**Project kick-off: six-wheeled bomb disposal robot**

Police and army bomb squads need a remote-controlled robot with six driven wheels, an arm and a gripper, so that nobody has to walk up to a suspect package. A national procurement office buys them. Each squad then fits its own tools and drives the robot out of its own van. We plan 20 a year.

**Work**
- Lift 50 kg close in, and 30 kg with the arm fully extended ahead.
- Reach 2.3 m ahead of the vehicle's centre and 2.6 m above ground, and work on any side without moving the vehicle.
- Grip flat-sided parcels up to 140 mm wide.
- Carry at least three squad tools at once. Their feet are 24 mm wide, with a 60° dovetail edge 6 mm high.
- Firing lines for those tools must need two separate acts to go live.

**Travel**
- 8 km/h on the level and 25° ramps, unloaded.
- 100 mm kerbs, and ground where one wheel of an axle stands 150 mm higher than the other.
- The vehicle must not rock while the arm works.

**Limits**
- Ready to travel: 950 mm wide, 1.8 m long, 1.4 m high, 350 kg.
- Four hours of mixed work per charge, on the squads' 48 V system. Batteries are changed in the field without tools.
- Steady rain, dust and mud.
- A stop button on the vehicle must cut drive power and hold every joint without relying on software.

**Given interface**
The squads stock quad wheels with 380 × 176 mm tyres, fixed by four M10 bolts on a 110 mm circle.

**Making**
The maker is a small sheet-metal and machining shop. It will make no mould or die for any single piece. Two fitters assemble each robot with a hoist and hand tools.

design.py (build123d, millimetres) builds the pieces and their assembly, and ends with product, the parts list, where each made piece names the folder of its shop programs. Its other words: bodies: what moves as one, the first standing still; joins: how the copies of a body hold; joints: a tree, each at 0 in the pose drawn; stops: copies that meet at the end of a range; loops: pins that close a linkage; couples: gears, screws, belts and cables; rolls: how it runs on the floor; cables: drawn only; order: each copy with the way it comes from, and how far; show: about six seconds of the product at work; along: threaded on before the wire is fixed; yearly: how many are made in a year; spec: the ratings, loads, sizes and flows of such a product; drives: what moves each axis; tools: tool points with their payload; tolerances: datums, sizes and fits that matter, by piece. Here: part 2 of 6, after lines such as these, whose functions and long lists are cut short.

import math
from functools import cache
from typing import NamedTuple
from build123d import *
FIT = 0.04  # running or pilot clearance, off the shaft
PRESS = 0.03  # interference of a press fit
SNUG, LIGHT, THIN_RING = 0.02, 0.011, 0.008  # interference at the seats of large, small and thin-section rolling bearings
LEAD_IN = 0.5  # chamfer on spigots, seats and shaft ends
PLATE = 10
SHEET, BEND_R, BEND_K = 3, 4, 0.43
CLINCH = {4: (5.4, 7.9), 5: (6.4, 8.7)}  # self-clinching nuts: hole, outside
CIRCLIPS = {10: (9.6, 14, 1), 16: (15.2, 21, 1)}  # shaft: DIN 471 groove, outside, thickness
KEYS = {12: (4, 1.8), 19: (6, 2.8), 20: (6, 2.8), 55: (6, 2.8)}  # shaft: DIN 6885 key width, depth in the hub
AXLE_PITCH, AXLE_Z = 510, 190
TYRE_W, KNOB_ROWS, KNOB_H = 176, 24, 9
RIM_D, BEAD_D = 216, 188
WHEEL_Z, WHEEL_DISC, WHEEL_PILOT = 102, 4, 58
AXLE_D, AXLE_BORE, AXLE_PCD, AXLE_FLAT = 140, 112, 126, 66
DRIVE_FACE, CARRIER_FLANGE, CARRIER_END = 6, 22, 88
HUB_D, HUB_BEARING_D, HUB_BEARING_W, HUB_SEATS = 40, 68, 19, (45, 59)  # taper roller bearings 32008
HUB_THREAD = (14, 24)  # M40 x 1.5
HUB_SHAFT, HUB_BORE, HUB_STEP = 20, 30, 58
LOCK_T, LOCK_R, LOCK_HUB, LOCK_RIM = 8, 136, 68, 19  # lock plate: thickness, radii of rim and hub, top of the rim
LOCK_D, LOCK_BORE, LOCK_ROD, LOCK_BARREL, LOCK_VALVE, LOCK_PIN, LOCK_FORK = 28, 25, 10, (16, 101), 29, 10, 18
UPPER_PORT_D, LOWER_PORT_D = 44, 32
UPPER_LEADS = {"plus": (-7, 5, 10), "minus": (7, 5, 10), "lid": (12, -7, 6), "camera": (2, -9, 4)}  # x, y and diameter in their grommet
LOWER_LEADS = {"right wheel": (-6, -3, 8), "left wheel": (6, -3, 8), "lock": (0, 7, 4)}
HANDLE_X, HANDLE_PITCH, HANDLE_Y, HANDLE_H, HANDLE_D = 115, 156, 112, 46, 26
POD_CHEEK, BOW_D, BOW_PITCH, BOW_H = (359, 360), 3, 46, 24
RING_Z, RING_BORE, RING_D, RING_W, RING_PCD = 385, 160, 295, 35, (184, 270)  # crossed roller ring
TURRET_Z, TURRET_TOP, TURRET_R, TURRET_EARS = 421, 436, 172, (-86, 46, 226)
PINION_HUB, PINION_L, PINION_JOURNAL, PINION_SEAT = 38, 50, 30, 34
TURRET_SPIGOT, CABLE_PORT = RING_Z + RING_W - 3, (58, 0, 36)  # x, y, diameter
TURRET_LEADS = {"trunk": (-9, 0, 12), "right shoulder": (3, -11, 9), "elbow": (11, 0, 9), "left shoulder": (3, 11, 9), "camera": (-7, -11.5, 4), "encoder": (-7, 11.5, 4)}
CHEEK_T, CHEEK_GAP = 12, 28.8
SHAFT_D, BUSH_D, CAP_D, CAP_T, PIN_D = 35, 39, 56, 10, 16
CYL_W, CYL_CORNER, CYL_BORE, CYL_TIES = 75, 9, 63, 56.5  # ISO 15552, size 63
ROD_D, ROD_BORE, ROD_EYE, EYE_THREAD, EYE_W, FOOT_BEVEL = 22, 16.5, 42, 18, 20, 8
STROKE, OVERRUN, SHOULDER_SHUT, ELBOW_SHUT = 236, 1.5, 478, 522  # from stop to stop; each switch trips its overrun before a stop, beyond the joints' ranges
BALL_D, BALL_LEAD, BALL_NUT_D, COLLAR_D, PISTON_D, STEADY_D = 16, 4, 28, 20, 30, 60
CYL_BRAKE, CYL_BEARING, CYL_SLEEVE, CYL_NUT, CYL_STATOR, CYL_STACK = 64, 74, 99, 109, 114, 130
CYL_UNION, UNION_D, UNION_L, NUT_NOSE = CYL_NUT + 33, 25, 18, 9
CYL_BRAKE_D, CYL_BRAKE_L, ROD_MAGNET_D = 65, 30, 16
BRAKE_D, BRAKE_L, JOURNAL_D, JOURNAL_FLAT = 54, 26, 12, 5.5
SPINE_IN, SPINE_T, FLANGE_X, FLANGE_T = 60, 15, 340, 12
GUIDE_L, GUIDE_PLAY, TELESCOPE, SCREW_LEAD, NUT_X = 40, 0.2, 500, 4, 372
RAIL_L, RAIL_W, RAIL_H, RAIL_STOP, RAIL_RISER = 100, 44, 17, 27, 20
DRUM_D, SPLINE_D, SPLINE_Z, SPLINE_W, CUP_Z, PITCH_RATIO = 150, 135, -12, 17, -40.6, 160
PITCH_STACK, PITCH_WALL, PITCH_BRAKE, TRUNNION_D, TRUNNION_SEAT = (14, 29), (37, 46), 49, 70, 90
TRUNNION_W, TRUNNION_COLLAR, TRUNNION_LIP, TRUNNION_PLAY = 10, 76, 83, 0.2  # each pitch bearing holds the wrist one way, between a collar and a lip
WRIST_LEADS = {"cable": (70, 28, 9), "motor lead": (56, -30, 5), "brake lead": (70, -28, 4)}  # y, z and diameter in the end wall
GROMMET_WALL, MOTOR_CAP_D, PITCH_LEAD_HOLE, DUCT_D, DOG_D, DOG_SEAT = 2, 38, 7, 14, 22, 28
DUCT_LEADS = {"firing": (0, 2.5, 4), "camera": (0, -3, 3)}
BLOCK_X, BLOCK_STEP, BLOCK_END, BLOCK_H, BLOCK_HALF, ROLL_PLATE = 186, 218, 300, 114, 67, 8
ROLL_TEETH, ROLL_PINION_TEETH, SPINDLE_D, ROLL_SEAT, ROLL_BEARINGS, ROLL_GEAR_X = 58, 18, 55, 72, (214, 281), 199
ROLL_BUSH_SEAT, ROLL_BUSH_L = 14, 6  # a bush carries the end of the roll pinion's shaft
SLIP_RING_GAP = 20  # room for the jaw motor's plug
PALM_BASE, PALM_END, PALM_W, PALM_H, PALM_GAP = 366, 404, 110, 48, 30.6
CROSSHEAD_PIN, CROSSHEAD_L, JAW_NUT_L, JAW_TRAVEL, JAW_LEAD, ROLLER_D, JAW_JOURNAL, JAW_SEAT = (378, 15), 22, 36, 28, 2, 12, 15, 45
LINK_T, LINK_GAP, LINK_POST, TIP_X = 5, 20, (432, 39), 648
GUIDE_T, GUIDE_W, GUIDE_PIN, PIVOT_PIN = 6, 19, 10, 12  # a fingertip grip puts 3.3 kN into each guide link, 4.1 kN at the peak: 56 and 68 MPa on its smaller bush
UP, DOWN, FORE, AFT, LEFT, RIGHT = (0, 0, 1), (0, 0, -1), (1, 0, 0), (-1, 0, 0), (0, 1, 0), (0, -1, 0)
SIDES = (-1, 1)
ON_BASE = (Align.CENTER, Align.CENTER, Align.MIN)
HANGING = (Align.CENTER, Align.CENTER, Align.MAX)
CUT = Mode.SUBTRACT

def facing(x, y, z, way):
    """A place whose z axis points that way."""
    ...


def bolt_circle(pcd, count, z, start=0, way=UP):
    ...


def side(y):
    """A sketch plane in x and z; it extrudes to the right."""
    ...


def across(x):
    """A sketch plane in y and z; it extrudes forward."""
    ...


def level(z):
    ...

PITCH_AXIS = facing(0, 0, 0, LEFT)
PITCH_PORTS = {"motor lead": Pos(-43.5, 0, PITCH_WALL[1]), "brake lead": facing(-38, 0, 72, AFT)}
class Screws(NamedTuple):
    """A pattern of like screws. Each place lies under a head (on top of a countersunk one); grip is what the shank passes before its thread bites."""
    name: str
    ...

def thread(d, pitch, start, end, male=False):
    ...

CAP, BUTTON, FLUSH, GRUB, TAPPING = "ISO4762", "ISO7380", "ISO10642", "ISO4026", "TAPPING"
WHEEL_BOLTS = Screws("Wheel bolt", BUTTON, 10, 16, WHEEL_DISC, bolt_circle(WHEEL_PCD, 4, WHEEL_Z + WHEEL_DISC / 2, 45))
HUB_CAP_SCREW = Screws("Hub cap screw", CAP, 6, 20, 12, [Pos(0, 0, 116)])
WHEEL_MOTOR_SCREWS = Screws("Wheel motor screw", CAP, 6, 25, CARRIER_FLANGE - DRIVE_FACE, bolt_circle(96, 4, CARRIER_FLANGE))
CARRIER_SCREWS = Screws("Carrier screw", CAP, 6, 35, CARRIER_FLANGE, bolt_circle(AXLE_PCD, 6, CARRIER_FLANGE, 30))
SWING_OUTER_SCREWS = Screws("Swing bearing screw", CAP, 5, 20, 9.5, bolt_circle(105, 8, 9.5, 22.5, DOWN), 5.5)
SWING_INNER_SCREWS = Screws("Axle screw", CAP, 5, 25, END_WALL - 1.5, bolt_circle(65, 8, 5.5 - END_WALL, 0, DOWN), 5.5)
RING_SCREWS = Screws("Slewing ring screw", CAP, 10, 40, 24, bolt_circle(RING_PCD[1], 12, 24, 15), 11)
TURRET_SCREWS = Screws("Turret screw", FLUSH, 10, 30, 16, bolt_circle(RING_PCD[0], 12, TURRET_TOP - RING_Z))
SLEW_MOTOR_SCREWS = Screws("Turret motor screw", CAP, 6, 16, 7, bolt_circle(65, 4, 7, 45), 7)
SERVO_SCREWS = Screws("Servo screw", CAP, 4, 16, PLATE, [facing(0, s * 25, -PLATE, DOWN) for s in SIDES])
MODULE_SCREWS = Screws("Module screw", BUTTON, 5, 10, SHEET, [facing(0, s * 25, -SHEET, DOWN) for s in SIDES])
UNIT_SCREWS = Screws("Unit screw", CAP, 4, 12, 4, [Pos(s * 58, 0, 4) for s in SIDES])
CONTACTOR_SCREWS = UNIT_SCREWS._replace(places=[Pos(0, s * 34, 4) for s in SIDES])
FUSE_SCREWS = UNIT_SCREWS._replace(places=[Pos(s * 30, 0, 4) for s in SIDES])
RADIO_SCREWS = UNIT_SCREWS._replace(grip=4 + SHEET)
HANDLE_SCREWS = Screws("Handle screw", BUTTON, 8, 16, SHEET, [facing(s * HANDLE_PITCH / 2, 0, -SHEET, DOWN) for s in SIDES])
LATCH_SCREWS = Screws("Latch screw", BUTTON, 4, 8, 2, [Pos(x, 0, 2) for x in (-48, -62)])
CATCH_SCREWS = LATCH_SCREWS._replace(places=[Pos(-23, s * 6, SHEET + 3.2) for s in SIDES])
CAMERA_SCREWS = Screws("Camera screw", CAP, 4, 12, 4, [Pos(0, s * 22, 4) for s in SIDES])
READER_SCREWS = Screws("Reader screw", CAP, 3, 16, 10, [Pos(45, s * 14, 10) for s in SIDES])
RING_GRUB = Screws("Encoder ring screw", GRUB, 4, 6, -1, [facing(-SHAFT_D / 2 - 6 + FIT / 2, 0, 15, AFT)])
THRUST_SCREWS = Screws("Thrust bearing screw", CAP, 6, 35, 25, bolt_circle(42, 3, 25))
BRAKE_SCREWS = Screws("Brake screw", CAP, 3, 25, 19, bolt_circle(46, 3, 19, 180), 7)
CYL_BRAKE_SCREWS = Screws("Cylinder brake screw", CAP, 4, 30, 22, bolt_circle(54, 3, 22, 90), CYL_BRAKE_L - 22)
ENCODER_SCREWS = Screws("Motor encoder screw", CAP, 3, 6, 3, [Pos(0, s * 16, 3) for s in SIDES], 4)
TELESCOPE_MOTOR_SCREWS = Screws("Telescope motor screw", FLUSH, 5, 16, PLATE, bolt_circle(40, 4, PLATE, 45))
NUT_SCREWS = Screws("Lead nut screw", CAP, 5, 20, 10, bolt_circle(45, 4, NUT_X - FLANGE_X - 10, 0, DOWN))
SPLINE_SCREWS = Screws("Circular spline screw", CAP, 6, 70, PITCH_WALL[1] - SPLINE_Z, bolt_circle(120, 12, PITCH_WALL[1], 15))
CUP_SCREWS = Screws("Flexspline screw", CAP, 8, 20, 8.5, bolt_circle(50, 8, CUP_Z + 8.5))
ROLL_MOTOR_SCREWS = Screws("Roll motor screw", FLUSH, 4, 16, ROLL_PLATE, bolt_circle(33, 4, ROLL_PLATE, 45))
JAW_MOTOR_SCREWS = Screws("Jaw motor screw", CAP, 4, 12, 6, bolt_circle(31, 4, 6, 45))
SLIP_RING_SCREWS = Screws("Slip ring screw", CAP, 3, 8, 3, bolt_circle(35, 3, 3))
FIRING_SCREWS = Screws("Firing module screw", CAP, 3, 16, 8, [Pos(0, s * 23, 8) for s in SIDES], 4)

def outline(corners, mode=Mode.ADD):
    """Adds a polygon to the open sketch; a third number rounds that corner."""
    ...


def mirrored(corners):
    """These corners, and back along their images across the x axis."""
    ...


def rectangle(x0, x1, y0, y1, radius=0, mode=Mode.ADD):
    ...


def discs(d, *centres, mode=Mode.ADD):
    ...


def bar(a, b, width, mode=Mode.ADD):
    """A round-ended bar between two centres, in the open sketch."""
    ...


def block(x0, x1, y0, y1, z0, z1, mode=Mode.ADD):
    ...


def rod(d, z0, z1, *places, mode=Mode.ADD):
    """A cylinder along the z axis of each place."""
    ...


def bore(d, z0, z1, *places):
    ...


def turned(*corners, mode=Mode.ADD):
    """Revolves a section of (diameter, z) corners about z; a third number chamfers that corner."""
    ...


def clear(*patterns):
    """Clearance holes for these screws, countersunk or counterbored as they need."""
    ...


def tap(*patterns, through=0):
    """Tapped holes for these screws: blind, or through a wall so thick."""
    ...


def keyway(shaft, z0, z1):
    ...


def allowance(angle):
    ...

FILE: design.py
def tray_bends(x0, x1, half, front=90):
    """The four walls of a tray; each line stops short of its neighbours."""
    gap = allowance(90) / 2
    return [((x0, gap - half), (x0, half - gap), 90), ((x1, half - gap), (x1, gap - half), front), ((x0 + gap, half), (x1 - gap, half), 90), ((x1 - gap, -half), (x0 + gap, -half), 90)]


def fold(blank):
    """Adds the blank, folded, to the open part."""
    sheet = Solid.extrude(blank.flat.face(), (0, 0, SHEET))
    for a, b, angle in blank.bends:
        zone = allowance(angle)
        line = Plane(Location(Plane((*a, 0), x_dir=Vector(b) - Vector(a), z_dir=UP)) * Pos(0, -zone / 2, 0))
        strip = Solid.make_box(math.dist(a, b), zone, SHEET, line)
        hinge = Axis(line.from_local_coords((0, 0, SHEET + BEND_R if angle > 0 else -BEND_R)), line.x_dir * math.copysign(1, angle))
        pieces = [rest if rest.is_inside((*blank.base, SHEET / 2)) else rest.translate(-zone * line.y_dir).rotate(hinge, abs(angle))
                  for rest in (Part() + sheet - strip).solids()]
        for crossing in (Part() + sheet & strip).solids():
            span = line.to_local_coords(crossing).bounding_box()
            corners = [(span.min.X, 0, 0), (span.max.X, 0, 0), (span.max.X, 0, SHEET), (span.min.X, 0, SHEET)]
            pieces.append(Solid.revolve(Face(Wire.make_polygon([line.from_local_coords(c) for c in corners])), abs(angle), hinge))
        sheet = pieces[0].fuse(*pieces[1:], tol=1e-4).solid()
    add(blank.plane * sheet)


# ---------------------------------------------------------------- list of pieces

PIECES, SHAPES = {}, {}
AL, AL_SHEET, AL_HARD, AL_PROFILE = "aluminium 6061-T6", "aluminium 5052-H32", "aluminium 7075-T6", "aluminium 6063-T6"
STEEL, STAINLESS, STAINLESS_BAR, ACETAL = "alloy steel 42CrMo4", "stainless steel 304", "stainless steel 303", "acetal (POM)"
GREY, DARK, BLACK = "#6c706d paint", "#393e3c paint", "#191a1d paint"
BRIGHT, OILED, BLACK_PLASTIC, RUBBER = "aluminium", "blackened steel", "black plastic", "black rubber"


def listed(name, shape, entry):
    """Enters a piece in the list; its shape function remembers the name."""
    shape = cache(shape)
    shape.piece, PIECES[name], SHAPES[name] = name, entry, shape
    return shape


def named(make):
    return make.__name__.removeprefix("make_").replace("_", " ").capitalize()


def made(material, finish, **more):
    return lambda make: listed(named(make), make, dict(folder=make.__name__.removeprefix("make_"), material=material, finish=finish, **more))


def bought(sold_as, material, finish, grams, **more):
    return lambda make: listed(named(make), make, dict(bought=sold_as, material=material, finish=finish, grams=grams, **more))


# ---------------------------------------------------------------- standard parts

HEADS = {CAP: {3: 5.5, 4: 7, 5: 8.5, 6: 10, 8: 13, 10: 16}, BUTTON: {4: 7.6, 5: 9.5, 6: 10.5, 8: 14, 10: 17.5}}


def socket(across_flats, top, depth):
    with BuildSketch(level(top), mode=Mode.PRIVATE) as key:
        RegularPolygon(across_flats / 2, 6, major_radius=False)
    extrude(key.sketch, -depth, mode=CUT)


@cache
def screw(name, standard, d, length):
    def shape():
        with BuildPart() as p:
            if standard == CAP:
                head = [(d, 0), (HEADS[CAP][d], 0), (HEADS[CAP][d], d, d / 10), (0, d)]
            elif standard == BUTTON:
                rim = HEADS[BUTTON][d]
                head = [(d, 0), (rim, 0), (rim, 0.15 * d), (0.55 * rim, 0.55 * d), (0, 0.55 * d)]
            elif standard == FLUSH:
                head = [(d, -0.62 * d), (2.24 * d, 0), (0, 0)]
            elif standard == TAPPING:
                head = [(d, 0), (8, 0), (8, 2), (5.2, 3.4), (0, 3.4)]
            else:
                head = [(d, 0), (0, 0)]
            turned((0, -length), (d, -length, d / 10), *head)
            socket(d * (0.8 if standard == CAP else 0.5 if standard == GRUB else 0.6), head[-1][1], 0.4 * d)
        return p.part
    return listed(name, shape, {"bought": f"{standard} {'' if standard == TAPPING else 'M'}{d}x{length}", "finish": OILED if standard == GRUB else "zinc steel"})


def round_part(name, sold_as, material, finish, grams, *corners, **more):
    def shape():
        with BuildPart() as p:
            turned(*corners)
        return p.part
    return listed(name, shape, dict(bought=sold_as, material=material, finish=finish, grams=grams, **more))


def ring(inside, outside, z0, z1):
    return (inside, z0), (outside, z0), (outside, z1), (inside, z1)


def track(pitch, width, inner):
    """The face between a bearing's rings, from z = 0 up; the row of balls or rollers is a ridge on the inner ring."""
    d = pitch - 0.1 if inner else pitch + 0.1
    return (d, 0), (d, 0.3 * width), (d + 0.25 * width, 0.5 * width), (d, 0.7 * width), (d, width)


def bearing(name, sold_as, inside, outside, width, grams):
    """The outer and inner ring of a rolling bearing."""
    pitch = (inside + outside) / 2
    return (round_part(f"{name} outer ring", sold_as, "bearing steel", "ground steel", 0.55 * grams, (outside, width, 0.5), (outside, 0, 0.5), *track(pitch, width, False)),
            round_part(f"{name} inner ring", sold_as, "bearing steel", "ground steel", 0.45 * grams, (inside, width, 0.5), (inside, 0, 0.5), *track(pitch, width, True)))


def slotted_nut(name, d, pitch, outside, width, grams):
    def shape():
        with BuildPart() as p:
            turned((d, 0), (outside, 0), (outside, width, 2), (d, width))
            with PolarLocations(outside / 2, 4):
                Box(4, 4, 3 * width, mode=CUT)
        return p.part
    return listed(name, shape, dict(bought=f"self-locking slotted bearing nut M{d} x {pitch}", material="steel", finish=OILED, grams=grams, threads=[thread(d, pitch, 0, width)]))


def flanged_bush(name, inside, outside, length, flange, grams):
    """Its flange, 2 thick, lies above z = 0. Wrapped bushes (ISO 3547) come oversize for an H7 housing."""
    return round_part(name, f"flanged PTFE composite bush {inside} x {outside} x {length + 2}", "bronze", "bronze", grams,
                      (inside, -length), (outside + PRESS, -length, 0.4), (outside + PRESS, 0), (flange, 0), (flange, 2), (inside, 2))


def plain_bush(name, inside, outside, length, grams):
    return round_part(name, f"wrapped PTFE bush {inside} x {outside} x {length}", "bronze", "bronze", grams, (inside, -length), (outside + PRESS, -length, 0.4), (outside + PRESS, 0), (inside, 0))


def grommet(name, inside, hole, wall):
    return round_part(name, f"rubber grommet for a {hole} mm hole", "rubber EPDM", RUBBER, round(hole * wall / 60, 1), (inside, -wall), (hole, -wall), (hole, 0), (hole + 4, 0), (hole + 4, 1.5), (inside, 1.5))


def sealing_grommet(name, hole, wall, leads):
    """A split insert that closes round each lead."""
    def shape():
        with BuildPart() as p:
            turned((0, -wall), (hole, -wall, 1), (hole, 0), (hole + 4, 0), (hole + 4, 1.5), (0, 1.5))
            for x, y, d in leads.values():
                bore(d, -wall, 1.5, Pos(x, y))
        return p.part
    return listed(name, shape, dict(bought=f"split multi-cable sealing grommet for a {hole} mm hole, IP65", material="rubber EPDM", finish=RUBBER, grams=round(hole**2 * wall / 1200)))


def parallel_key(name, width, length):
    """It lies along z, on the floor of its seat at x = 0."""
    def shape():
        with BuildPart() as p:
            with BuildSketch(across(0)):
                SlotOverall(length, width, rotation=90)
            extrude(amount=width)
        return p.part
    return listed(name, shape, dict(bought=f"parallel key DIN 6885 A {width} x {width} x {length}", material="steel", finish="bright steel", grams=round(width**2 * length / 135, 1)))


def gearmotor(name, sold_as, grams, d, gearbox, length, pilot, shaft, screws):
    """Case and output shaft. The front face lies on z = 0; pilot is (diameter, height), shaft (diameter, shoulder, key from, key to, end)."""
    def case():
        with BuildPart() as p:
            turned((0, -length), (d - 8, -length, 1), (d - 8, -0.82 * length), (d - 2, -0.82 * length), (d - 2, -gearbox), (d, -gearbox), (d, 0, 0.5),
                   (pilot[0] - 2 * FIT, 0), (pilot[0] - 2 * FIT, pilot[1], 0.5), (shaft[0] + 5.1, pilot[1]), (shaft[0] + 5.1, -25), (0, -25))
            tap(screws)
        return p.part

    def output():
        across_shaft, shoulder, key_from, key_to, end = shaft
        width, depth = KEYS[across_shaft]
        with BuildPart() as p:
            turned((0, -24.9), (across_shaft + 5, -24.9), (across_shaft + 5, shoulder), (across_shaft - FIT, shoulder), (across_shaft - FIT, end, 0.5), (0, end))
            block(0, across_shaft / 2 + depth - 0.3, (FIT - width) / 2, (width - FIT) / 2, key_from, key_to)
        return p.part
    return (listed(name, case, dict(bought=sold_as, material="steel", finish="black paint", grams=0.95 * grams, threads=screws.threads())),
            listed(f"{name} shaft", output, dict(bought=sold_as, material="steel", finish="ground steel", grams=0.05 * grams)))


def frameless_motor(name, sold_as, grams, outside, gap, inside, stack, winding):
    """Stator and rotor; the stack stands on z = 0."""
    return (round_part(f"{name} stator", sold_as, "silicon steel and copper", "copper", 0.72 * grams, (gap + 2, -winding), (outside - 6, -winding), (outside - 6, 0), (outside - 0.1, 0),
                       (outside - 0.1, stack), (outside - 6, stack), (outside - 6, stack + winding), (gap + 2, stack + winding), (gap, stack), (gap, 0)),
            round_part(f"{name} rotor", sold_as, "steel with neodymium magnets", "nickel", 0.28 * grams, (inside, 0, 0.5), (gap - 1, 0), (gap - 1, stack), (inside, stack, 0.5)))


def boxed_unit(name, sold_as, finish, grams, size, screws):
    """An electronic unit on a base plate with two ears, with keyed sockets in its top and ends."""
    def shape():
        with BuildPart() as p:
            Box(*size, align=ON_BASE)
            chamfer(p.edges().group_by(Axis.Z)[-1], 2)
            with BuildSketch():
                bar(*[tuple(at.position)[:2] for at in screws.places], 14)
            extrude(amount=4)
            clear(screws._replace(grip=4))
            block(-22, 22, -7, 7, size[2] - 6, size[2], CUT)
            for s in SIDES:
                block(s * (size[0] / 2 - 4), s * size[0] / 2, -19, 19, 0.3 * size[2], min(32, size[2] - 8), CUT)
        return p.part
    return listed(name, shape, dict(bought=sold_as, material="aluminium", finish=finish, grams=grams))


def fuse_holder(name, fuses):
    """It has terminals in its top and in one end."""
    def shape():
        with BuildPart() as p:
            Box(48, 30, 26, align=ON_BASE)
            chamfer(p.edges().group_by(Axis.Z)[-1], 1)
            with BuildSketch():
                bar(*[tuple(at.position)[:2] for at in FUSE_SCREWS.places], 14)
            extrude(amount=4)
            clear(FUSE_SCREWS)
            block(-19, -5, -11, 11, 20, 26, CUT)
            block(20, 24, -11, 11, 13, 23, CUT)
        return p.part
    return listed(name, shape, dict(bought=f"sealed fuse holder with {fuses}", material="pa6", finish=BLACK_PLASTIC, grams=40))


def module(name, sold_as, finish, grams, screws):
    """A potted module that is screwed on from behind, with keyed sockets in its front and flanks."""
    def shape():
        with BuildPart() as p:
            Box(44, 76, 24, align=ON_BASE)
            chamfer(p.edges().group_by(Axis.Z)[-1], 2)
            for y in (-24, 0, 24):
                block(-15, 15, y - 6, y + 6, 18, 24, CUT)
            for s in SIDES:
                block(s * 18, s * 22, -30, 30, 5, 17, CUT)
            tap(screws)
        return p.part
    return listed(name, shape, dict(bought=sold_as, material="aluminium", finish=finish, grams=grams, threads=screws.threads()))


def bullet_camera(name, d, behind, ahead, height, grams):
    """It looks along +x under a sun hood, on a foot at z = 0."""
    def shape():
        axis = facing(0, 0, height, FORE)
        with BuildPart() as p:
            rod(d, -behind, ahead, axis)
            bore(d - 3, ahead - d / 2, ahead, axis)
            bore(d / 2, ahead - d / 2 - 2, ahead, axis)
            with Locations(Pos(ahead, 0, height + d / 2) * Rot(0, 110, 0)):
                Box(3 * d, 2 * d, d, align=ON_BASE, mode=CUT)
            with BuildSketch():
                bar((0, -22), (0, 22), 16)
            extrude(amount=4)
            rod(14, 0, height)
            clear(CAMERA_SCREWS)
        return p.part
    return listed(name, shape, dict(bought=f"bullet camera {d} mm with LED ring and foot, 24 V 3 W, IP67", material="aluminium", finish=BLACK, grams=grams))


def panel_fitting(name, sold_as, finish, grams, d, pitch, depth, *above):
    """A round fitting whose thread points down from z = 0."""
    return round_part(name, sold_as, "brass", finish, grams, (0, -depth), (d, -depth, 0.5), (d, 0), *above, threads=[thread(d, pitch, 0, -depth, True)])


WHEEL_BEARING = bearing("Wheel bearing", "taper roller bearing 32008, 40 x 68 x 19", HUB_D, HUB_BEARING_D, HUB_BEARING_W, 270)
STEADY_BEARING = bearing("Rotor bearing", "ball bearing 6807-2RS, 35 x 47 x 7", 35, 47, 7, 30)
PITCH_MOTOR_BEARING = bearing("Pitch motor bearing", "ball bearing 6002-2RS, 15 x 32 x 9", 15, 32, 9, 30)
PILOT_BEARING = bearing("Pitch pilot bearing", "ball bearing 6801-2RS, 12 x 21 x 5", JOURNAL_D, 21, 5, 6)
TRUNNION_BEARING = bearing("Pitch bearing", "thin section ball bearing 6814-2RS, 70 x 90 x 10", TRUNNION_D, TRUNNION_SEAT, TRUNNION_W, 140)
ROLL_BEARING = bearing("Roll bearing", "angular contact ball bearing 71811, 55 x 72 x 9", SPINDLE_D, ROLL_SEAT, 9, 80)
WHEEL_MOTOR = gearmotor("Wheel gearmotor", "brushless planetary gear motor 108 mm, 48 V 500 W, 25 to 1, 50 N m, with spring brake and encoder", 6500,
                        108, 70, 165, (HUB_BEARING_D, 4), (20, 5, 15, 47, 50), WHEEL_MOTOR_SCREWS.at(Pos(0, 0, -DRIVE_FACE)))
TURRET_MOTOR = gearmotor("Turret gearmotor", "brushless planetary gear motor 81 mm, 48 V 200 W, 236 to 1, 100 N m, 160 N m peak, with spring brake and multi-turn encoder", 4600,
                         81, 95, 165, (50, 4), (19, 15.5, 18, 54, 56), SLEW_MOTOR_SCREWS)
SCREW_MOTOR = gearmotor("Telescope gearmotor", "brushless planetary gear motor 52 mm, 48 V 200 W, 5 to 1, 3 N m, with multi-turn encoder, IP65 with its plug", 1300,
                        52, 45, 130, (30, 3), (JOURNAL_D, 15, 25, 34, 35), TELESCOPE_MOTOR_SCREWS)
ROLL_GEARMOTOR = gearmotor("Roll gearmotor", "brushless planetary gear motor 42 mm, 48 V 70 W, 113 to 1, 15 N m, with long shaft, brake and multi-turn absolute encoder", 700,
                           42, 62, 104, (22, 2), (JOURNAL_D, 12, 23, 33, 42), ROLL_MOTOR_SCREWS)
JAW_GEARMOTOR = gearmotor("Jaw gearmotor", "brushless planetary gear motor 42 mm, 48 V 100 W, 81 to 1, 13 N m, with multi-turn absolute encoder", 640,
                          42, 62, 98, (22, 2), (JOURNAL_D, 10, 13, 23, 25), JAW_MOTOR_SCREWS)
CYLINDER_MOTOR = frameless_motor("Cylinder motor", "frameless servo motor 63 x 130, bore 35, 48 V, 5.7 N m, Hall sensors", 1950, CYL_BORE, 43, 35, CYL_STACK, 6)
PITCH_MOTOR = frameless_motor("Pitch motor", "frameless torque motor 100 x 15, bore 62, 48 V, 2.4 N m, Hall sensors", 620, 100, 76, 62, 15, 6)
HUB_NUT = slotted_nut("Hub nut", HUB_D, 1.5, 56, 9, 80)
THRUST_NUT = slotted_nut("Thrust bearing nut", JOURNAL_D, 1, 22, 8, 15)
JAW_BEARING_NUT = slotted_nut("Jaw bearing nut", JAW_JOURNAL, 1, 25, 8, 17)
SPINDLE_NUT = slotted_nut("Spindle nut", SPINDLE_D, 2, 75, 10, 150)
CHEEK_BUSH = flanged_bush("Pivot bush", SHAFT_D, BUSH_D, CHEEK_T, 47, 30)
SCREW_KEY = parallel_key("Lead screw key", 4, 14)
HUB_SEAL = round_part("Hub seal", "double-lip shaft seal 50 x 72 x 8 AS", "rubber NBR", RUBBER, 28, (72, 0), (72, 8), (50, 8), (53, 5), (50, 2), (56, 1), (57, 6), (68, 6), (68, 0))
ROLL_SEAL = round_part("Roll seal", "shaft seal 60 x 80 x 8 A", "rubber NBR", RUBBER, 32, (80, 0), (80, 8), (61, 8), (63, 5), (60, 2), (66, 1), (67, 6), (76, 6), (76, 0))
ROD_WIPER = round_part("Rod wiper", "rod wiper seal 22 x 30 x 5", "rubber NBR", RUBBER, 2, (25, 0), (30, 0), (30, 4), (ROD_D, 5), (ROD_D, 3))
ROD_BUSH, PINION_BUSH = plain_bush("Rod bush", ROD_D, 25, 15, 12), plain_bush("Pinion bush", PINION_JOURNAL, PINION_SEAT, 12, 18)
GUIDE_BUSHES = [plain_bush(name, d, d + 2, GUIDE_T, 2) for name, d in (("Guide pivot bush", PIVOT_PIN), ("Guide knuckle bush", GUIDE_PIN))]
ROLL_BUSH = plain_bush("Roll pinion bush", JOURNAL_D, ROLL_BUSH_SEAT, ROLL_BUSH_L, 2)
LOCK_BUSH = plain_bush("Lock plate bush", LOCK_PIN, LOCK_PIN + 2, LOCK_T, 2)
FOOT_BUSH, EYE_BUSH = (plain_bush(name, PIN_D, 18, EYE_W, 8) for name in ("Foot bush", "Rod end bush"))
GUIDE_RING = round_part("Piston guide ring", "solid bronze bearing sleeve 28 x 30 x 20", "phosphor bronze", "bronze", 15,
                        (BALL_NUT_D + FIT, 1), (PISTON_D - 0.1, 1, LEAD_IN), (PISTON_D - 0.1, 21, LEAD_IN), (BALL_NUT_D + FIT, 21))
TELESCOPE_BUFFER = round_part("Telescope buffer", "rubber buffer ring 24 x 35 x 10", "rubber NR", RUBBER, 6, *ring(24, 35, 0, NUT_X - 10 - FLANGE_X - FLANGE_T))
PORT_GROMMET = sealing_grommet("Turret grommet", CABLE_PORT[2], TURRET_TOP - TURRET_Z, TURRET_LEADS)
UPPER_GROMMET, LOWER_GROMMET = sealing_grommet("Battery lead grommet", UPPER_PORT_D, PLATE, UPPER_LEADS), sealing_grommet("Axle lead grommet", LOWER_PORT_D, PLATE, LOWER_LEADS)
RADIO_GROMMET, CAMERA_GROMMET = grommet("Radio grommet", 12, 14, 2 * SHEET), grommet("Wrist grommet", 3, 7, SHEET)
WRIST_GROMMETS = {name: grommet(f"Wrist {name} grommet", d, d + 2 * GROMMET_WALL, SHEET) for name, (_, _, d) in WRIST_LEADS.items()}
PITCH_GROMMETS = {name: round_part(f"Pitch {name} seal", f"silicone wire seal {d} x {PITCH_LEAD_HOLE} x 8", "silicone", RUBBER, 0.2, *ring(d, PITCH_LEAD_HOLE, -8.5, -0.5))
                  for name, (_, _, d) in WRIST_LEADS.items() if name in PITCH_PORTS}
DUCT_GROMMET = sealing_grommet("Duct grommet", DUCT_D, ROLL_PLATE, DUCT_LEADS)
MOTOR_CAP = round_part("Roll motor cap", f"closed rubber grommet for a {MOTOR_CAP_D} mm hole, 8 deep", "rubber EPDM", RUBBER, 4, (0, -8), (MOTOR_CAP_D, -8, 1), (MOTOR_CAP_D, 0),
                       (MOTOR_CAP_D + 4, 0), (MOTOR_CAP_D + 4, 1.5), (MOTOR_CAP_D - 3, 1.5), (MOTOR_CAP_D - 3, -6.5), (0, -6.5))
DOG_SEAL = round_part("Dog seal", f"shaft seal G {DOG_D} x {DOG_SEAT} x 4", "rubber NBR", RUBBER, 2, (DOG_SEAT, -4), (DOG_SEAT, 0), (DOG_D + 1, 0), (DOG_D, -1), (DOG_D + 3, -4))
LEG_GROMMET = round_part("Leg grommet", "split rubber cable bush 12 x 20 x 14", "rubber EPDM", RUBBER, 4, *ring(12, 20, -16, -2))
PINION_WASHER = round_part("End washer", "heavy washer 6.4 x 28 x 2.5", "steel", "zinc steel", 11, *ring(6.4, 28, -2.5, 0))
ENCODER_MAGNET = round_part("Encoder magnet", "MAGNET 6x3", "neodymium", "nickel", 0.6, *ring(0, 6, 0, 3))
CLINCH_NUTS = {d: round_part(f"Clinch nut M{d}", f"CLINCH M{d}", "steel", "zinc steel", 0.7, (d, -0.9), (hole, -0.9), (hole, 0), (outside, 0), (outside, 2), (d, 2))
               for d, (hole, outside) in CLINCH.items()}
ROOT_GLAND = round_part("Root gland", "cable gland M20 x 1.5", "pa6", BLACK_PLASTIC, 12, (12.5, -9), (20, -9), (20, 0), (27, 0), (27, 6), (23, 6), (25, 22), (17, 30), (12.5, 30),
                        threads=[thread(20, 1.5, 0, -9, True)])
GLAND_NUT = round_part("Gland nut", "lock nut M20 x 1.5", "brass", "nickel", 5, *ring(20, 27, -3.5, 0), threads=[thread(20, 1.5, 0, -3.5)])
BINDING_POST = (12, 0), (12, 4), (8, 4), (8, 6), (12, 6), (11, 22), (4, 22), (4, 10), (0, 10)
RED_POST = panel_fitting("Red terminal", "insulated binding post 4 mm, red, M8 body", "red plastic", 9, 8, 0.75, 6, *BINDING_POST)
BRIGHT_POST = panel_fitting("Return terminal", "insulated binding post 4 mm, nickel, M8 body", "nickel", 12, 8, 0.75, 6, *BINDING_POST)
ARMED_LAMP = panel_fitting("Armed lamp", "LED indicator M8, red, 24 V, IP67", "red plastic", 3, 8, 0.75, 6, (11, 0), (11, 2), (8, 5, 1), (0, 5))
TEST_BUTTON = panel_fitting("Line test button", "momentary push button M8, 24 V 0.2 A, IP67", "stainless steel", 4, 8, 0.75, 6, (9.5, 0), (9.5, 1.5, 0.5), (5, 1.5), (5, 3, 0.5), (0, 3))
AERIAL = panel_fitting("Aerial", "low-profile puck aerial 34 x 14 on an M16 stud, 2.3 to 2.5 GHz, 10 W, for a metal ground plane, IP67", "#8a8d8b plastic", 45, 16, 1, 14, (34, 0), (34, 4), (31, 14, 2), (0, 14))
MAIN_SWITCH = panel_fitting("Main switch", "latching push switch 19 mm, 48 V 5 A, IP67", "stainless steel", 25, 19, 1, 26, (30, 0), (30, 3, 1), (16, 3), (16, 2), (0, 2))
PLUNGER = round_part("Rail plunger", "index plunger M6, pin 3 x 5, with pull knob", "steel", OILED, 12, (0, -13), (3, -13, 0.5), (3, -8), (6, -8, 0.5), (6, 0), (10, 0), (10, 8), (5, 8), (5, 14),
                     (10, 16), (10, 28, 1), (0, 28), threads=[thread(6, 1, 0, -8, True)])
ROOT_SOCKET = panel_fitting("Accessory socket", "circular socket M20, 7 pins, 24 V 5 A, with cap", BLACK, 60, 20, 1.5, 10, (28, 0), (28, 3), (22, 3), (22, 16), (26, 16), (26, 44, 3), (0, 44))
END_SWITCH = panel_fitting("End switch", "inductive proximity switch M8 x 1, flush, range 2, 24 V, NC", "brass", 12, 8, 1, 22, (13, 0), (13, 4), (8, 4), (8, 7), (10, 7), (10, 16, 1), (0, 16))
SHUT_SWITCH = round_part("Shut switch", "magnetic cylinder switch 4 x 24, teachable, 24 V, NC", "pa6", BLACK_PLASTIC, 2, (0, -24), (4, -24, 0.5), (4, 0), (0, 0))
ROD_MAGNET = round_part("Rod magnet", f"MAGNET {ROD_MAGNET_D}x3", "neodymium", "nickel", 4.5, *ring(0, ROD_MAGNET_D, 0, 3))
CYLINDER_SOCKET = panel_fitting("Cylinder socket", "hybrid motor socket M20 x 1 with keyed plug, 4 x 20 A and 16 signal pins, IP67", BLACK, 45, 20, 1, 4, (24, 0), (24, 3), (20, 3), (20, 12), (12, 16), (0, 16))

LID_SOCKET = panel_fitting("Lid socket", "feed-through socket M16 x 1 with keyed angle plug, 8 pins, 10 A, IP67", BLACK, 25, 16, 1, 8, (20, 0), (20, 3), (15, 3), (15, 20, 2), (0, 20))
PORT_PLUG = panel_fitting("Port plug", "blanking screw M5 x 5, stainless, with seal", "stainless steel", 2, 5, 0.8, 5, (9, 0), (9, 1), (5, 2.5), (3, 2.5), (3, 1), (0, 1))
BRASS_PLUG = panel_fitting("Brass plug", "blanking screw M5 x 5, brass, with wide head", "brass", 3, 5, 0.8, 5, (11, 0), (11, 3, 1), (3, 3), (3, 1), (0, 1))
ARMING_SWITCH = panel_fitting("Arming switch", "key switch 19 mm, 24 V 2 A, IP67, key free only when off", "stainless steel", 35, 19, 1, 26, (24, 0), (24, 4, 1), (12, 4), (12, 3), (0, 3))
DRIVE_CAMERA = panel_fitting("Drive camera", "flush camera M30 with LED ring, 24 V 4 W, IP67", BLACK, 90, 30, 1.5, 40, (40, 0), (40, 6, 1), (34, 6), (34, 3), (14, 3), (12, 6), (0, 7))
SERVO_DRIVE = module("Servo drive", "brushless servo drive 48 V, 15 A, 30 A peak, with CAN, two encoder inputs, safe torque off and a separately fed brake output, IP67 with its plugs", "#27418c paint", 150, SERVO_SCREWS)
WRIST_SERVO = module("Wrist servo drive", "three-axis brushless servo drive 48 V, 3 x 8 A, 16 A peak, with CAN, encoder inputs, safe torque off and separately fed brake outputs", "#27418c paint", 170, SERVO_SCREWS)
SAFETY_RELAY = module("Safety relay", "two-channel safety relay 24 V, force-guided contacts 2 x 6 A, with monitored reset and feedback loop", "yellow plastic", 120, SERVO_SCREWS)
VIDEO_SWITCH = module("Video switch", "five-port Ethernet switch for video and radio, 24 V 2 W, IP67 with its plugs", BLACK, 110, MODULE_SCREWS)
ARM_NODE = module("Arm junction module", "CAN and Ethernet junction module, 48 V 25 A and 24 V, with electronic fuses and a switched 24 V 5 A converter, IP67 with its plugs", BLACK, 140, MODULE_SCREWS)
MAIN_COMPUTER = boxed_unit("Computer", "fanless vehicle computer with two CAN ports, Ethernet switch, digital I/O and tilt sensor, 24 V 15 W", BLACK, 650, (104, 84, 48), UNIT_SCREWS)
LOGIC_SUPPLY = boxed_unit("Converter", "DC-DC converter 48 V to 24 V, 360 W", BRIGHT, 560, (104, 76, 36), UNIT_SCREWS)
BATTERY_COMBINER = boxed_unit("Battery combiner", "solid-state switch for two 48 V packs, 2 x 100 A, soft start; joins them only within 0.5 V; charger and enable inputs", BLACK, 520, (104, 64, 36), UNIT_SCREWS)
BRAKE_CHOPPER = boxed_unit("Brake chopper", "shunt regulator 57 V with brake resistor, 3 kW for 1 s, 100 W on a plate, with thermal cut-out", BRIGHT, 560, (104, 64, 36), UNIT_SCREWS)
MAIN_CONTACTOR = boxed_unit("Contactor", "sealed DC contactor 48 V 200 A with mirror contact, coil 24 V 4 W", BLACK_PLASTIC, 430, (54, 54, 58), CONTACTOR_SCREWS)
FUSES = fuse_holder("Auxiliary fuses", "two blade fuses 10 A 58 V in separate ways"), fuse_holder("Chopper fuse", "a bolt-down fuse 40 A 58 V")
DATA_RADIO = boxed_unit("Data radio", "radio modem, 24 V 6 W", BRIGHT, 280, (104, 44, 30), RADIO_SCREWS)
VIDEO_RADIO = boxed_unit("Video transmitter", "digital video transmitter, 24 V 12 W", BLACK, 340, (104, 44, 36), RADIO_SCREWS)

TURRET_EYE, GRIPPER_EYE = bullet_camera("Turret camera", 40, 12, 87, 59, 180), bullet_camera("Gripper camera", 24, 22, 36, 35, 70)

WHEEL = "quad wheel 4/110 with knobby tubeless tyre 380 x 176 and valve, mounted"


@bought(WHEEL, "rubber NR", "#18181a rubber", 3300)
def make_tyre():
    crown, wall = 2 * (AXLE_Z - KNOB_H), TYRE_W / 2
    with BuildPart() as p:
        with BuildSketch(Plane.XZ):
            with BuildLine():
                for inset, bead in ((0, 69), (7, 56)):
                    for s in SIDES:
                        ThreePointArc((BEAD_D / 2, s * bead), (103, s * (bead + 3)), (110, s * (77 - inset)))
                        ThreePointArc((110, s * (77 - inset)), (137, s * (wall - inset)), (174 - inset, s * 56))
                    ThreePointArc((174 - inset, -56), (crown / 2 - inset, 0), (174 - inset, 56))
                for s in SIDES:
                    Line((BEAD_D / 2, s * 56), (BEAD_D / 2, s * 69))
            make_face()
        revolve(axis=Axis.Z)
        step = 360 / KNOB_ROWS
        for r, z, lean, turn, size in ((AXLE_Z, 0, 0, 0, (26, 22)), (187, 35, 9, 0.5, (22, 20)), (175, 70, 42, 0, (26, 17))):
            with Locations(*[Rot(0, 0, (k + turn) * step) * Pos(r, 0, s * z) * Rot(0, 90 - s * lean, 0) for k in range(KNOB_ROWS) for s in (SIDES if z else (1,))]):
                Box(*size, KNOB_H + 3, align=HANGING)
    return p.part


VALVE_SEAT = facing(85, 0, 36, AFT)


@bought(WHEEL, "aluminium", "polished aluminium", 1050)
def make_rim():
    outside = [(160, 0), (160, 20), (176, 28), (176, 44), (BEAD_D, 50), (BEAD_D, 69), (204, 72), (RIM_D, 77), (RIM_D, 80)]
    inside = [(210, 80), (201, 75), (183, 71), (182, 52), (170, 45), (170, 29), (154, 21), (154, WHEEL_DISC / 2), (WHEEL_PILOT + 0.2, WHEEL_DISC / 2)]
    with BuildPart() as p:
        turned(*mirrored(outside[1:] + inside))
        clear(WHEEL_BOLTS.at(Pos(0, 0, -WHEEL_Z)))
        bore(11, -4, 2, VALVE_SEAT)
    return p.part


@bought(WHEEL, "rubber EPDM", RUBBER, 9)
def make_valve():
    with BuildPart() as p:
        turned((0, -3), (11, -3), (11, 0.5), (13, 0.5), (8, 14), (8, 18), (10, 18), (10, 28, 1), (0, 28))
    return p.part


SLEWING_RING = "sealed, bolted crossed roller bearing 160 x 295 x 35, static 173 kN"
SWING_BEARING = "bolted crossed roller bearing 55 x 120 x 15, static 29.5 kN"
THRUST_BEARING = "double-row axial angular contact bearing ZKLF 1255, 12 x 55 x 25, bolted"
RING_HOLES = TURRET_SCREWS._replace(length=TURRET_TOP - RING_Z - 6)
SWING_INNER_HOLES = SWING_INNER_SCREWS._replace(length=22.3).at(Pos(0, 0, -4))


@bought(SLEWING_RING, "bearing steel", "ground steel", 6546)
def make_slewing_outer_ring():
    with BuildPart() as p:
        turned((RING_D, RING_W, 1.5), (RING_D, 0, 1.5), *track(227.5, RING_W, False))
        clear(RING_SCREWS)
    return p.part


@bought(SLEWING_RING, "bearing steel", "ground steel", 4854, threads=RING_HOLES.threads())
def make_slewing_inner_ring():
    with BuildPart() as p:
        turned((RING_BORE, RING_W, 1.5), (RING_BORE, 0, 1.5), *track(227.5, RING_W, True))
        tap(RING_HOLES)
    return p.part


@bought(SWING_BEARING, "bearing steel", "ground steel", 631)
def make_swing_bearing_outer_ring():
    with BuildPart() as p:
        turned((120, 15, 0.7), (120, 0, 0.7), *track(85, 15, False))
        clear(SWING_OUTER_SCREWS.at(Pos(0, 0, -4)))
    return p.part


@bought(SWING_BEARING, "bearing steel", "ground steel", 369, threads=SWING_INNER_HOLES.threads())
def make_swing_bearing_inner_ring():
    with BuildPart() as p:
        turned((55, 15, 0.7), (55, 0, 0.7), *track(85, 15, True))
        tap(SWING_INNER_HOLES, through=15)
    return p.part


@bought(THRUST_BEARING, "bearing steel", "ground steel", 310)
def make_thrust_bearing_outer_ring():
    with BuildPart() as p:
        turned((55, 25, 0.5), (55, 0, 0.5), *track(25, 25, False))
        clear(THRUST_SCREWS)
    return p.part


@bought(THRUST_BEARING, "bearing steel", "ground steel", 60)
def make_thrust_bearing_inner_ring():
    with BuildPart() as p:
        turned((JOURNAL_D, 25, 0.4), (JOURNAL_D, 0, 0.4), *track(25, 25, True))
    return p.part


JAW_BEARING = bearing("Jaw bearing", "double-row axial angular contact bearing ZKLN 1545, 15 x 45 x 25", JAW_JOURNAL, JAW_SEAT, 25, 210)


def holding_brake(name, rating, grams, d, length, screws):
    """Magnet body and hub. The magnets hold the armature until the coil cancels their field."""
    sold_as = f"permanent-magnet servo holding brake {d} x {length}, {rating}, shut without current, bore {JOURNAL_D} with flat"

    def body():
        with BuildPart() as p:
            turned(*ring(30, d, 0, length))
            clear(screws)
        return p.part

    def hub():
        with BuildPart() as p:
            turned(*ring(JOURNAL_D + FIT, 29.8, 2, length - 6))
            block(JOURNAL_FLAT + FIT, 7, -4, 4, 2, length - 6)
        return p.part
    return (listed(name, body, dict(bought=sold_as, material="steel", finish="zinc steel", grams=0.82 * grams)),
            listed(f"{name} hub", hub, dict(bought=sold_as, material="steel", finish="bright steel", grams=0.18 * grams)))


CYLINDER_BRAKE = holding_brake("Cylinder brake", "8 N m, 24 V 18 W", 560, CYL_BRAKE_D, CYL_BRAKE_L, CYL_BRAKE_SCREWS)  # 8 kN turn the screw back with 4.1 N m
WRIST_BRAKE = holding_brake("Brake", "2.5 N m, 24 V 12 W", 330, BRAKE_D, BRAKE_L, BRAKE_SCREWS)  # 50 kg in the jaws turn the pitch motor back with 1.4 N m


@bought("on-axis magnetic multi-turn absolute encoder, 5 V, BiSS-C", "pa6", BLACK_PLASTIC, 18)
def make_motor_encoder():
    with BuildPart() as p:
        Cylinder(21, 7, align=ON_BASE)
        clear(ENCODER_SCREWS)
    return p.part


JOINT_ENCODER = "magnetic encoder ring and reader 54, bore 35, absolute 18 bit, IP67"


@bought(JOINT_ENCODER, "steel", OILED, 160, threads=[dict(thread(4, 0.7, 0, 0), **{"from": [-24, 0, 15], "to": [-SHAFT_D / 2, 0, 15]})])
def make_encoder_ring():
    with BuildPart() as p:
        turned((SHAFT_D, 1), (54, 1), (54, 11), (48, 11), (48, 19), (SHAFT_D, 19))
        tap(RING_GRUB)
    return p.part


@bought(JOINT_ENCODER, "zinc", "zinc", 32)
def make_encoder_reader():
    with BuildPart() as p:
        block(27.3, 53, -17.5, 17.5, 0, 10)
        clear(READER_SCREWS)
    return p.part


BALL_SCREW = "ball screw with thrust collar and nut 16 x 4, five circuits, nose M22 x 1.5, thread 271 long, dynamic 14 kN, static 22 kN"
BALL_SCREW_END = CYL_UNION + STROKE + 2
BALL_NUT = round_part("Ball nut", BALL_SCREW, "bearing steel", "grey steel", 105, (BALL_D + 0.1, CYL_NUT), (BALL_NUT_D, CYL_NUT), (BALL_NUT_D, CYL_UNION), (22, CYL_UNION),
                      (22, CYL_UNION + NUT_NOSE), (BALL_D + 0.1, CYL_UNION + NUT_NOSE), threads=[thread(22, 1.5, CYL_UNION, CYL_UNION + NUT_NOSE, True)])


@bought(BALL_SCREW, "bearing steel", "bright steel", 450, threads=[thread(JOURNAL_D, 1, CYL_BRAKE, CYL_BEARING, True)])
def make_ball_screw():
    relief = [(JOURNAL_D, CYL_BEARING), (JOURNAL_D - 1.5, CYL_BEARING), (JOURNAL_D - 1.5, CYL_BEARING + 2), (JOURNAL_D, CYL_BEARING + 2)]
    with BuildPart() as p:
        turned((0, 37), (JOURNAL_D, 37, LEAD_IN), *relief, (JOURNAL_D, CYL_SLEEVE), (COLLAR_D - FIT, CYL_SLEEVE, LEAD_IN), (COLLAR_D - FIT, CYL_NUT), (BALL_D, CYL_NUT),
               (BALL_D, BALL_SCREW_END, 1), (0, BALL_SCREW_END))
        block(JOURNAL_FLAT, 7, -5, 5, 37, CYL_BRAKE - 2, CUT)
        block(COLLAR_D / 2 - 0.5, COLLAR_D, -5, 5, CYL_SLEEVE + 1, CYL_SLEEVE + 7, CUT)
    return p.part


LEAD_SCREW_SET = "trapezoidal lead screw and bronze nut Tr20 x 4, thread 566 long"
LEAD_SCREW_L = NUT_X - FLANGE_X + 34 + TELESCOPE
LEAD_END_SCREW = Screws("Pinion screw", BUTTON, 6, 16, 2.5, [Pos(0, 0, LEAD_SCREW_L + 2.5)])
SCREW_KEY_SEAT = Pos(3.5, 0, -36)


@bought(LEAD_SCREW_SET, "steel C45", "bright steel", 1180, threads=[thread(JOURNAL_D, 1, -45, -55, True), *LEAD_END_SCREW.threads()])
def make_lead_screw():
    with BuildPart() as p:
        turned((0, -55), (JOURNAL_D, -55, LEAD_IN), (JOURNAL_D, -45), (JOURNAL_D - FIT, -44), (JOURNAL_D - FIT, -26), (JOURNAL_D, -25), (JOURNAL_D, 0), (20, 0), (20, LEAD_SCREW_L, 1), (0, LEAD_SCREW_L))
        add(SCREW_KEY_SEAT * SCREW_KEY(), mode=CUT)
        tap(LEAD_END_SCREW)
    return p.part


@bought(LEAD_SCREW_SET, "bronze", "bronze", 300)
def make_lead_nut():
    face = NUT_X - FLANGE_X
    with BuildPart() as p:
        turned((20.2, face - 10), (56, face - 10), (56, face), (32 - FIT, face), (32 - FIT, face + 34, 1), (20.2, face + 34))
        clear(NUT_SCREWS)
    return p.part


REDUCER = "strain wave gearbox kit, 135 outside, 14 bore with set screw, 160:1, 294 N m"
WAVE_GRUB = Screws("Wave generator screw", GRUB, 5, 8, -2, [facing(14.5, 0, SPLINE_Z + 20.7, FORE)])


@bought(REDUCER, "cast iron", "grey steel", 850)
def make_circular_spline():
    with BuildPart() as p:
        turned((101.8, SPLINE_Z), (SPLINE_D - FIT, SPLINE_Z, 1), (SPLINE_D - FIT, SPLINE_Z + SPLINE_W, 1), (101.8, SPLINE_Z + SPLINE_W))
        clear(SPLINE_SCREWS)
    return p.part


@bought(REDUCER, "alloy steel", "bright steel", 340)
def make_flexspline():
    top = SPLINE_Z + SPLINE_W
    with BuildPart() as p:
        turned((32, CUP_Z, 0.5), (64, CUP_Z), (64, CUP_Z + 0.6), (91, CUP_Z + 0.6), (100.8, CUP_Z + 5), (100.8, top), (97.2, top), (97.2, CUP_Z + 5.5), (90, CUP_Z + 1.8),
               (64, CUP_Z + 1.8), (64, CUP_Z + 8.5), (32, CUP_Z + 8.5))
        clear(CUP_SCREWS)
    return p.part


@bought(REDUCER, "bearing steel", "bright steel", 510, threads=[dict(thread(5, 0.8, 0, 0), **{"from": [15.7, 0, SPLINE_Z + 20.7], "to": [7, 0, SPLINE_Z + 20.7]})])
def make_wave_generator():
    top = SPLINE_Z + SPLINE_W
    with BuildPart() as p:
        turned((14, SPLINE_Z), (97, SPLINE_Z), (97, top - 0.3), (31.4, top - 0.3), (31.4, top + 7.4), (14, top + 7.4, 0.5))
        tap(WAVE_GRUB)
    return p.part


@bought("rigid male rod eye M18 x 1.5, bore 18 H7, 20 wide, 40 kN", "zinc steel", "zinc steel", 235, threads=[thread(EYE_THREAD, 1.5, -66, -26, True)])
def make_rod_end():  # it lies square on its pin, which so takes the ball screw's 6 N m
    with BuildPart() as p:
        rod(40, -EYE_W / 2, EYE_W / 2, PITCH_AXIS)
        chamfer(p.edges().filter_by(GeomType.CIRCLE), 2)
        turned((0, -66), (EYE_THREAD, -66, 1), (EYE_THREAD, -24), (15, -17), (0, -17))
        bore(18, -EYE_W, EYE_W, PITCH_AXIS)
    return p.part


@bought("thin hexagon lock nut M18 x 1.5", "steel", "zinc steel", 27, threads=[thread(EYE_THREAD, 1.5, 0, 9)])
def make_rod_end_nut():
    with BuildPart() as p:
        with BuildSketch():
            RegularPolygon(13.5, 6, major_radius=False)
            Circle(EYE_THREAD / 2, mode=CUT)
        extrude(amount=9)
        turned((0, 0), (26, 0), (32, 2), (32, 7), (26, 9), (0, 9), mode=Mode.INTERSECT)
    return p.part


@cache
def circlip(size):
    groove, outside, thickness = CIRCLIPS[size]

    def shape():
        with BuildPart() as p:
            turned(*ring(groove, outside, 0, thickness))
            block(0, outside, -1, 1, 0, thickness, CUT)
        return p.part
    return listed(f"Circlip {size}", shape, dict(bought=f"external circlip DIN 471, {size} x {thickness}", material="spring steel", finish=OILED, grams=round(size**2 / 360, 1), flexible=True))


def standoff(name, length):
    def shape():
        with BuildPart() as p:
            with BuildSketch():
                RegularPolygon(2.75, 6, major_radius=False)
            extrude(amount=length)
            rod(3, -6, 0)
            bore(3, length - 7, length)
        return p.part
    return listed(name, shape, dict(bought=f"hexagon standoff M3 x {length}, male-female", material="brass", finish="nickel", grams=length / 5,
                                    threads=[thread(3, 0.5, 0, -6, True), thread(3, 0.5, length, length - 7)]))


BOARD_SPACER, SLIP_RING_SPACER = standoff("Board spacer", 10), standoff("Slip ring spacer", SLIP_RING_GAP)


def wing_screw(name, length):
    def shape():
        with BuildPart() as p:
            with BuildSketch(side(1.5)):
                outline([(-4, 2), (4, 2), (18, 10, 4), (12, 19, 4), (0, 7), (-12, 19, 4), (-18, 10, 4)])
            extrude(amount=3)
            turned((0, -length), (6, -length, 0.5), (6, 0), (12, 0), (9, 9), (0, 9))
        return p.part
    return listed(name, shape, dict(bought=f"wing screw M6 x {length}, DIN 316, stainless", material="stainless steel", finish="stainless steel", grams=10,
                                    threads=[thread(6, 1, 0, -length, True)]))


LEG_WING_SCREW, RAIL_WING_SCREW = wing_screw("Wing screw", 12), wing_screw("Rail wing screw", 16)


@bought("stainless wire cleat 20 long on an M5 stud", "stainless steel", "stainless steel", 5, threads=[thread(5, 0.8, 0, -6, True)])
def make_wire_cleat():  # takes the pull of a firing line off its terminals
    with BuildPart() as p:
        with BuildSketch(level(4)):
            bar((0, 0), (13.5, 0), 5)
        extrude(amount=2)
        turned((0, -6), (5, -6, 0.5), (5, 0), (8, 0), (8, 7, 0.5), (0, 7))
    return p.part


@bought("tubular handle 26 mm, 156 between centres, M8", "aluminium", BLACK, 140, threads=HANDLE_SCREWS.threads())
def make_handle():
    half = HANDLE_PITCH / 2
    with BuildPart() as p:
        with BuildLine(Plane.XZ):
            FilletPolyline((-half, 0), (-half, HANDLE_H), (half, HANDLE_H), (half, 0), radius=20)
        with BuildSketch():
            discs(HANDLE_D, (-half, 0))
        sweep()
        tap(HANDLE_SCREWS)
    return p.part


LATCH = "toggle latch 130 x 28 with catch plate, stainless, 1600 N"


@bought(LATCH, "stainless steel", "stainless steel", 95)
def make_latch():
    with BuildPart() as p:
        block(-70, -40, -10, 10, 0, 16)
        block(-71, -39, -8, 8, 2, 17, CUT)
        with BuildSketch(side(8)):  # lever, its tail turned up for a finger
            outline([(-68, 12), (-68, 19), (-116, 19, 20), (-145, 29, 1), (-145, 26), (-112, 12, 20)])
        extrude(amount=16)
        with BuildSketch(level(10)):  # bail
            rectangle(-88, -27.5, -14, 14, 4)
            rectangle(-85, -30.5, -11, 11, 1.5, CUT)
        extrude(amount=3)
        clear(LATCH_SCREWS)
    return p.part


@bought(LATCH, "stainless steel", "stainless steel", 12)
def make_latch_catch():
    face = SHEET + 1.2
    with BuildPart() as p:
        block(-33, -17, -12, 12, face, face + 2)
        block(-33, -30.5, -7, 7, face, 15.5)
        block(-33, -28, -7, 7, 13.1, 15.5)
        clear(CATCH_SCREWS)
    return p.part


STOP_BUTTON = "sealed mushroom stop switch for a 16.2 hole, IP67, latching, 2 NC, 24 V 3 A"
STOP_BODY = round_part("Stop button body", STOP_BUTTON, "pa6", "yellow plastic", 14, (0, -30), (15, -30), (15, -10), (16, -10), (16, 0), (60, 0), (60, 1), (20, 1), (20, 9), (0, 9),
                       threads=[thread(16, 1, 0, -10, True)])
STOP_HEAD = round_part("Stop button head", STOP_BUTTON, "pa6", "red plastic", 6, (0, 9), (14, 9), (14, 17), (30, 17), (30, 27, 3), (0, 28))
STOP_NUT = round_part("Stop button nut", "panel ring nut M16 x 1", "pa6", "grey plastic", 2, *ring(16, 22, -4, 0), threads=[thread(16, 1, 0, -4)])
SWITCH_NUT = round_part("Main switch nut", "panel ring nut M19 x 1", "brass", "nickel", 4, *ring(19, 25, -3, 0), threads=[thread(19, 1, 0, -3)])


WRIST_SLIP_RING = "capsule slip ring 22 mm, 12 ways, 5 A"
SLIP_RING_ROTOR = round_part("Slip ring rotor", WRIST_SLIP_RING, "pa6", BLACK_PLASTIC, 10, *ring(0, 8, -9, 30))


@bought(WRIST_SLIP_RING, "pa6", BLACK_PLASTIC, 35)
def make_slip_ring():
    with BuildPart() as p:
        turned((0, 30.1), (8.1, 30.1), (8.1, 0), (44, 0), (44, 3), (22, 3), (22, 36), (0, 36))
        clear(SLIP_RING_SCREWS)
    return p.part


@bought("isolated two-channel firing module, 24 V, CAN; outputs shorted until armed by key and by command; IP67 with its plugs", "pa6", BLACK_PLASTIC, 45)
def make_firing_module():
    with BuildPart() as p:
        Box(36, 56, 12, align=ON_BASE)
        block(-12, 12, -14, 14, 6, 12, CUT)
        block(-18, -14, -14, 14, 3, 11, CUT)
        clear(FIRING_SCREWS)
    return p.part


@bought("keyed charging socket M16 x 1 with square flange and cap, 60 V 10 A, IP67", "brass", "nickel", 30, threads=[thread(16, 1, 0, -10, True)])
def make_charging_socket():
    with BuildPart() as p:
        turned((0, -10), (16, -10, 0.5), (16, 8, 1), (0, 8))
        with BuildSketch():
            RectangleRounded(23, 23, 3)
        extrude(amount=2)
        rod(4.5, 2, 3.5, *bolt_circle(23, 4, 0, 45))
    return p.part


@bought("membrane breather M16 x 1 with a square cap 24, IP67", "pa6", BLACK_PLASTIC, 5, threads=[thread(16, 1, 0, -5, True)])
def make_lid_vent():
    with BuildPart() as p:
        with BuildSketch():
            RectangleRounded(24, 24, 3)
        extrude(amount=6)
        chamfer(p.edges().group_by(Axis.Z)[-1], 1)
        turned((0, -5), (16, -5, 0.5), (16, 0), (0, 0))
        bore(10, -5, 3.5)
        block(-6, 6, -12, 12, 2, 3.5, CUT)
    return p.part


@bought("stainless wire bow 3 mm, 46 between centres, to press in", "stainless steel", "stainless steel", 5)
def make_camera_guard():
    half = BOW_PITCH / 2
    with BuildPart() as p:
        with BuildLine(Plane.YZ):
            FilletPolyline((-half, -8), (-half, BOW_H), (half, BOW_H), (half, -8), radius=16)
        with BuildSketch(level(-8)):
            discs(BOW_D + PRESS, (0, -half))
        sweep()
    return p.part


RISER = round_part("Rail riser", "aluminium spacer 5.3 x 16 x 20", "aluminium", "black anodised aluminium", 10, *ring(5.3, 16, -RAIL_RISER, 0))
COVER_PLUG = round_part("Wrist plug", "push-in hole plug 16", "TPE", BLACK_PLASTIC, 1, (0, -2.8), (16, -2.8, 0.5), (16, 0), (19, 0), (18, 1.2), (0, 1.2))
KNUCKLE_WASHER = round_part("Knuckle washer", "nylon spacer washer 10.2 x 18 x 3.8", "pa6", BLACK_PLASTIC, 0.7, *ring(10.2, 18, 0, 3.8))
PIVOT_DOWEL = round_part("Link pivot pin", "hardened dowel pin ISO 8734 10 x 45", "hardened steel", "ground steel", 28, (0, -22.5), (10, -22.5, 0.8), (10, 22.5, 0.8), (0, 22.5))
KNUCKLE_DOWEL = round_part("Knuckle pin", "hardened dowel pin ISO 8734 10 x 40", "hardened steel", "ground steel", 25, (0, -20), (10, -20, 0.8), (10, 20, 0.8), (0, 20))
CROSSHEAD_DOWEL = round_part("Crosshead pin", "hardened dowel pin ISO 8734 8 x 30", "hardened steel", "ground steel", 12, (0, -15), (8, -15, 0.6), (8, 15, 0.6), (0, 15))
CROSSHEAD_ROLLER = round_part("Crosshead roller", "hardened and ground steel roller 8 x 12 x 5, 60 HRC", "bearing steel", "ground steel", 2.5, *ring(8 + FIT, ROLLER_D, 0, LINK_T))
GRIP_SLEEVE = round_part("Grip sleeve", "polyurethane tube 10 x 22, 90 Shore A, cut to 30.6", "TPU", "#8a8d8b rubber", 12, *ring(GUIDE_PIN, 21.9, -PALM_GAP / 2, PALM_GAP / 2))
WALL_DOWEL = round_part("End wall dowel", "hardened dowel pin ISO 8734 6 x 24", "hardened steel", "ground steel", 5, (0, -24), (6, -24, 0.6), (6, 0, 0.6), (0, 0))
CHEEK_DOWEL = round_part("Cheek dowel", "hardened dowel pin ISO 8734 5 x 16", "hardened steel", "ground steel", 2.4, (0, -10), (5, -10, 0.5), (5, 6, 0.5), (0, 6))
LID_PIN = round_part("Lid pin", "weld pin ISO 13918 UT 6 x 12, AlMg3", AL_SHEET, GREY, 1, (0, 0), (7.5, 0), (7.5, 0.8), (6, 0.8), (6, 12, 1), (0, 12))


# ---------------------------------------------------------------- wheels and axles

@made(STEEL, "zinc steel", threads=[thread(HUB_D, 1.5, *HUB_THREAD, True)])
def make_wheel_hub():
    seat_end, face = HUB_SEATS[1] + HUB_BEARING_W, WHEEL_Z - WHEEL_DISC / 2
    start, end = HUB_THREAD
    with BuildPart() as p:
        turned((HUB_SHAFT, start, LEAD_IN), (HUB_D, start, 1), (HUB_D, end), (HUB_D - 2.2, end), (HUB_D - 2.2, end + 3), (HUB_D + SNUG, end + 3), (HUB_D + SNUG, seat_end), (50, seat_end, 1),
               (50, face - PLATE), (132, face - PLATE, LEAD_IN), (132, face, LEAD_IN), (WHEEL_PILOT, face), (WHEEL_PILOT, face + 6, 1), (HUB_BORE, face + 6, LEAD_IN),
               (HUB_BORE, HUB_STEP), (HUB_SHAFT, HUB_STEP))
        keyway(HUB_SHAFT, start, HUB_STEP + 1)
        bore(146, -1, PLATE, *bolt_circle(228, 4, face - PLATE))  # lets a driver reach the carrier's screws
        tap(WHEEL_BOLTS, through=PLATE)
    return p.part


@made(AL, BRIGHT)
def make_hub_carrier():
    seal, seat = CARRIER_END - 9, HUB_BEARING_D - PRESS
    with BuildPart() as p:
        turned((seat, DRIVE_FACE, LEAD_IN), (AXLE_BORE - 0.3, DRIVE_FACE, 1), (AXLE_BORE - 0.3, PLATE), (AXLE_D, PLATE, LEAD_IN), (AXLE_D, CARRIER_FLANGE, LEAD_IN), (84, CARRIER_FLANGE),
               (84, CARRIER_END, 1), (72, CARRIER_END, LEAD_IN), (72, seal), (seat, seal, LEAD_IN), (seat, HUB_SEATS[1]), (61, HUB_SEATS[1]), (61, HUB_SEATS[0]),
               (seat, HUB_SEATS[0]))
        clear(CARRIER_SCREWS, WHEEL_MOTOR_SCREWS)
    return p.part


@made("steel C45", "zinc steel")
def make_hub_plug():  # shuts the hub's bore and takes the cap's screw
    top, d = WHEEL_Z + WHEEL_DISC / 2, HUB_BORE + 2 * PRESS
    with BuildPart() as p:
        turned((0, top - 16), (d, top - 16, 1), (d, top, LEAD_IN), (0, top))
        tap(HUB_CAP_SCREW)
    return p.part
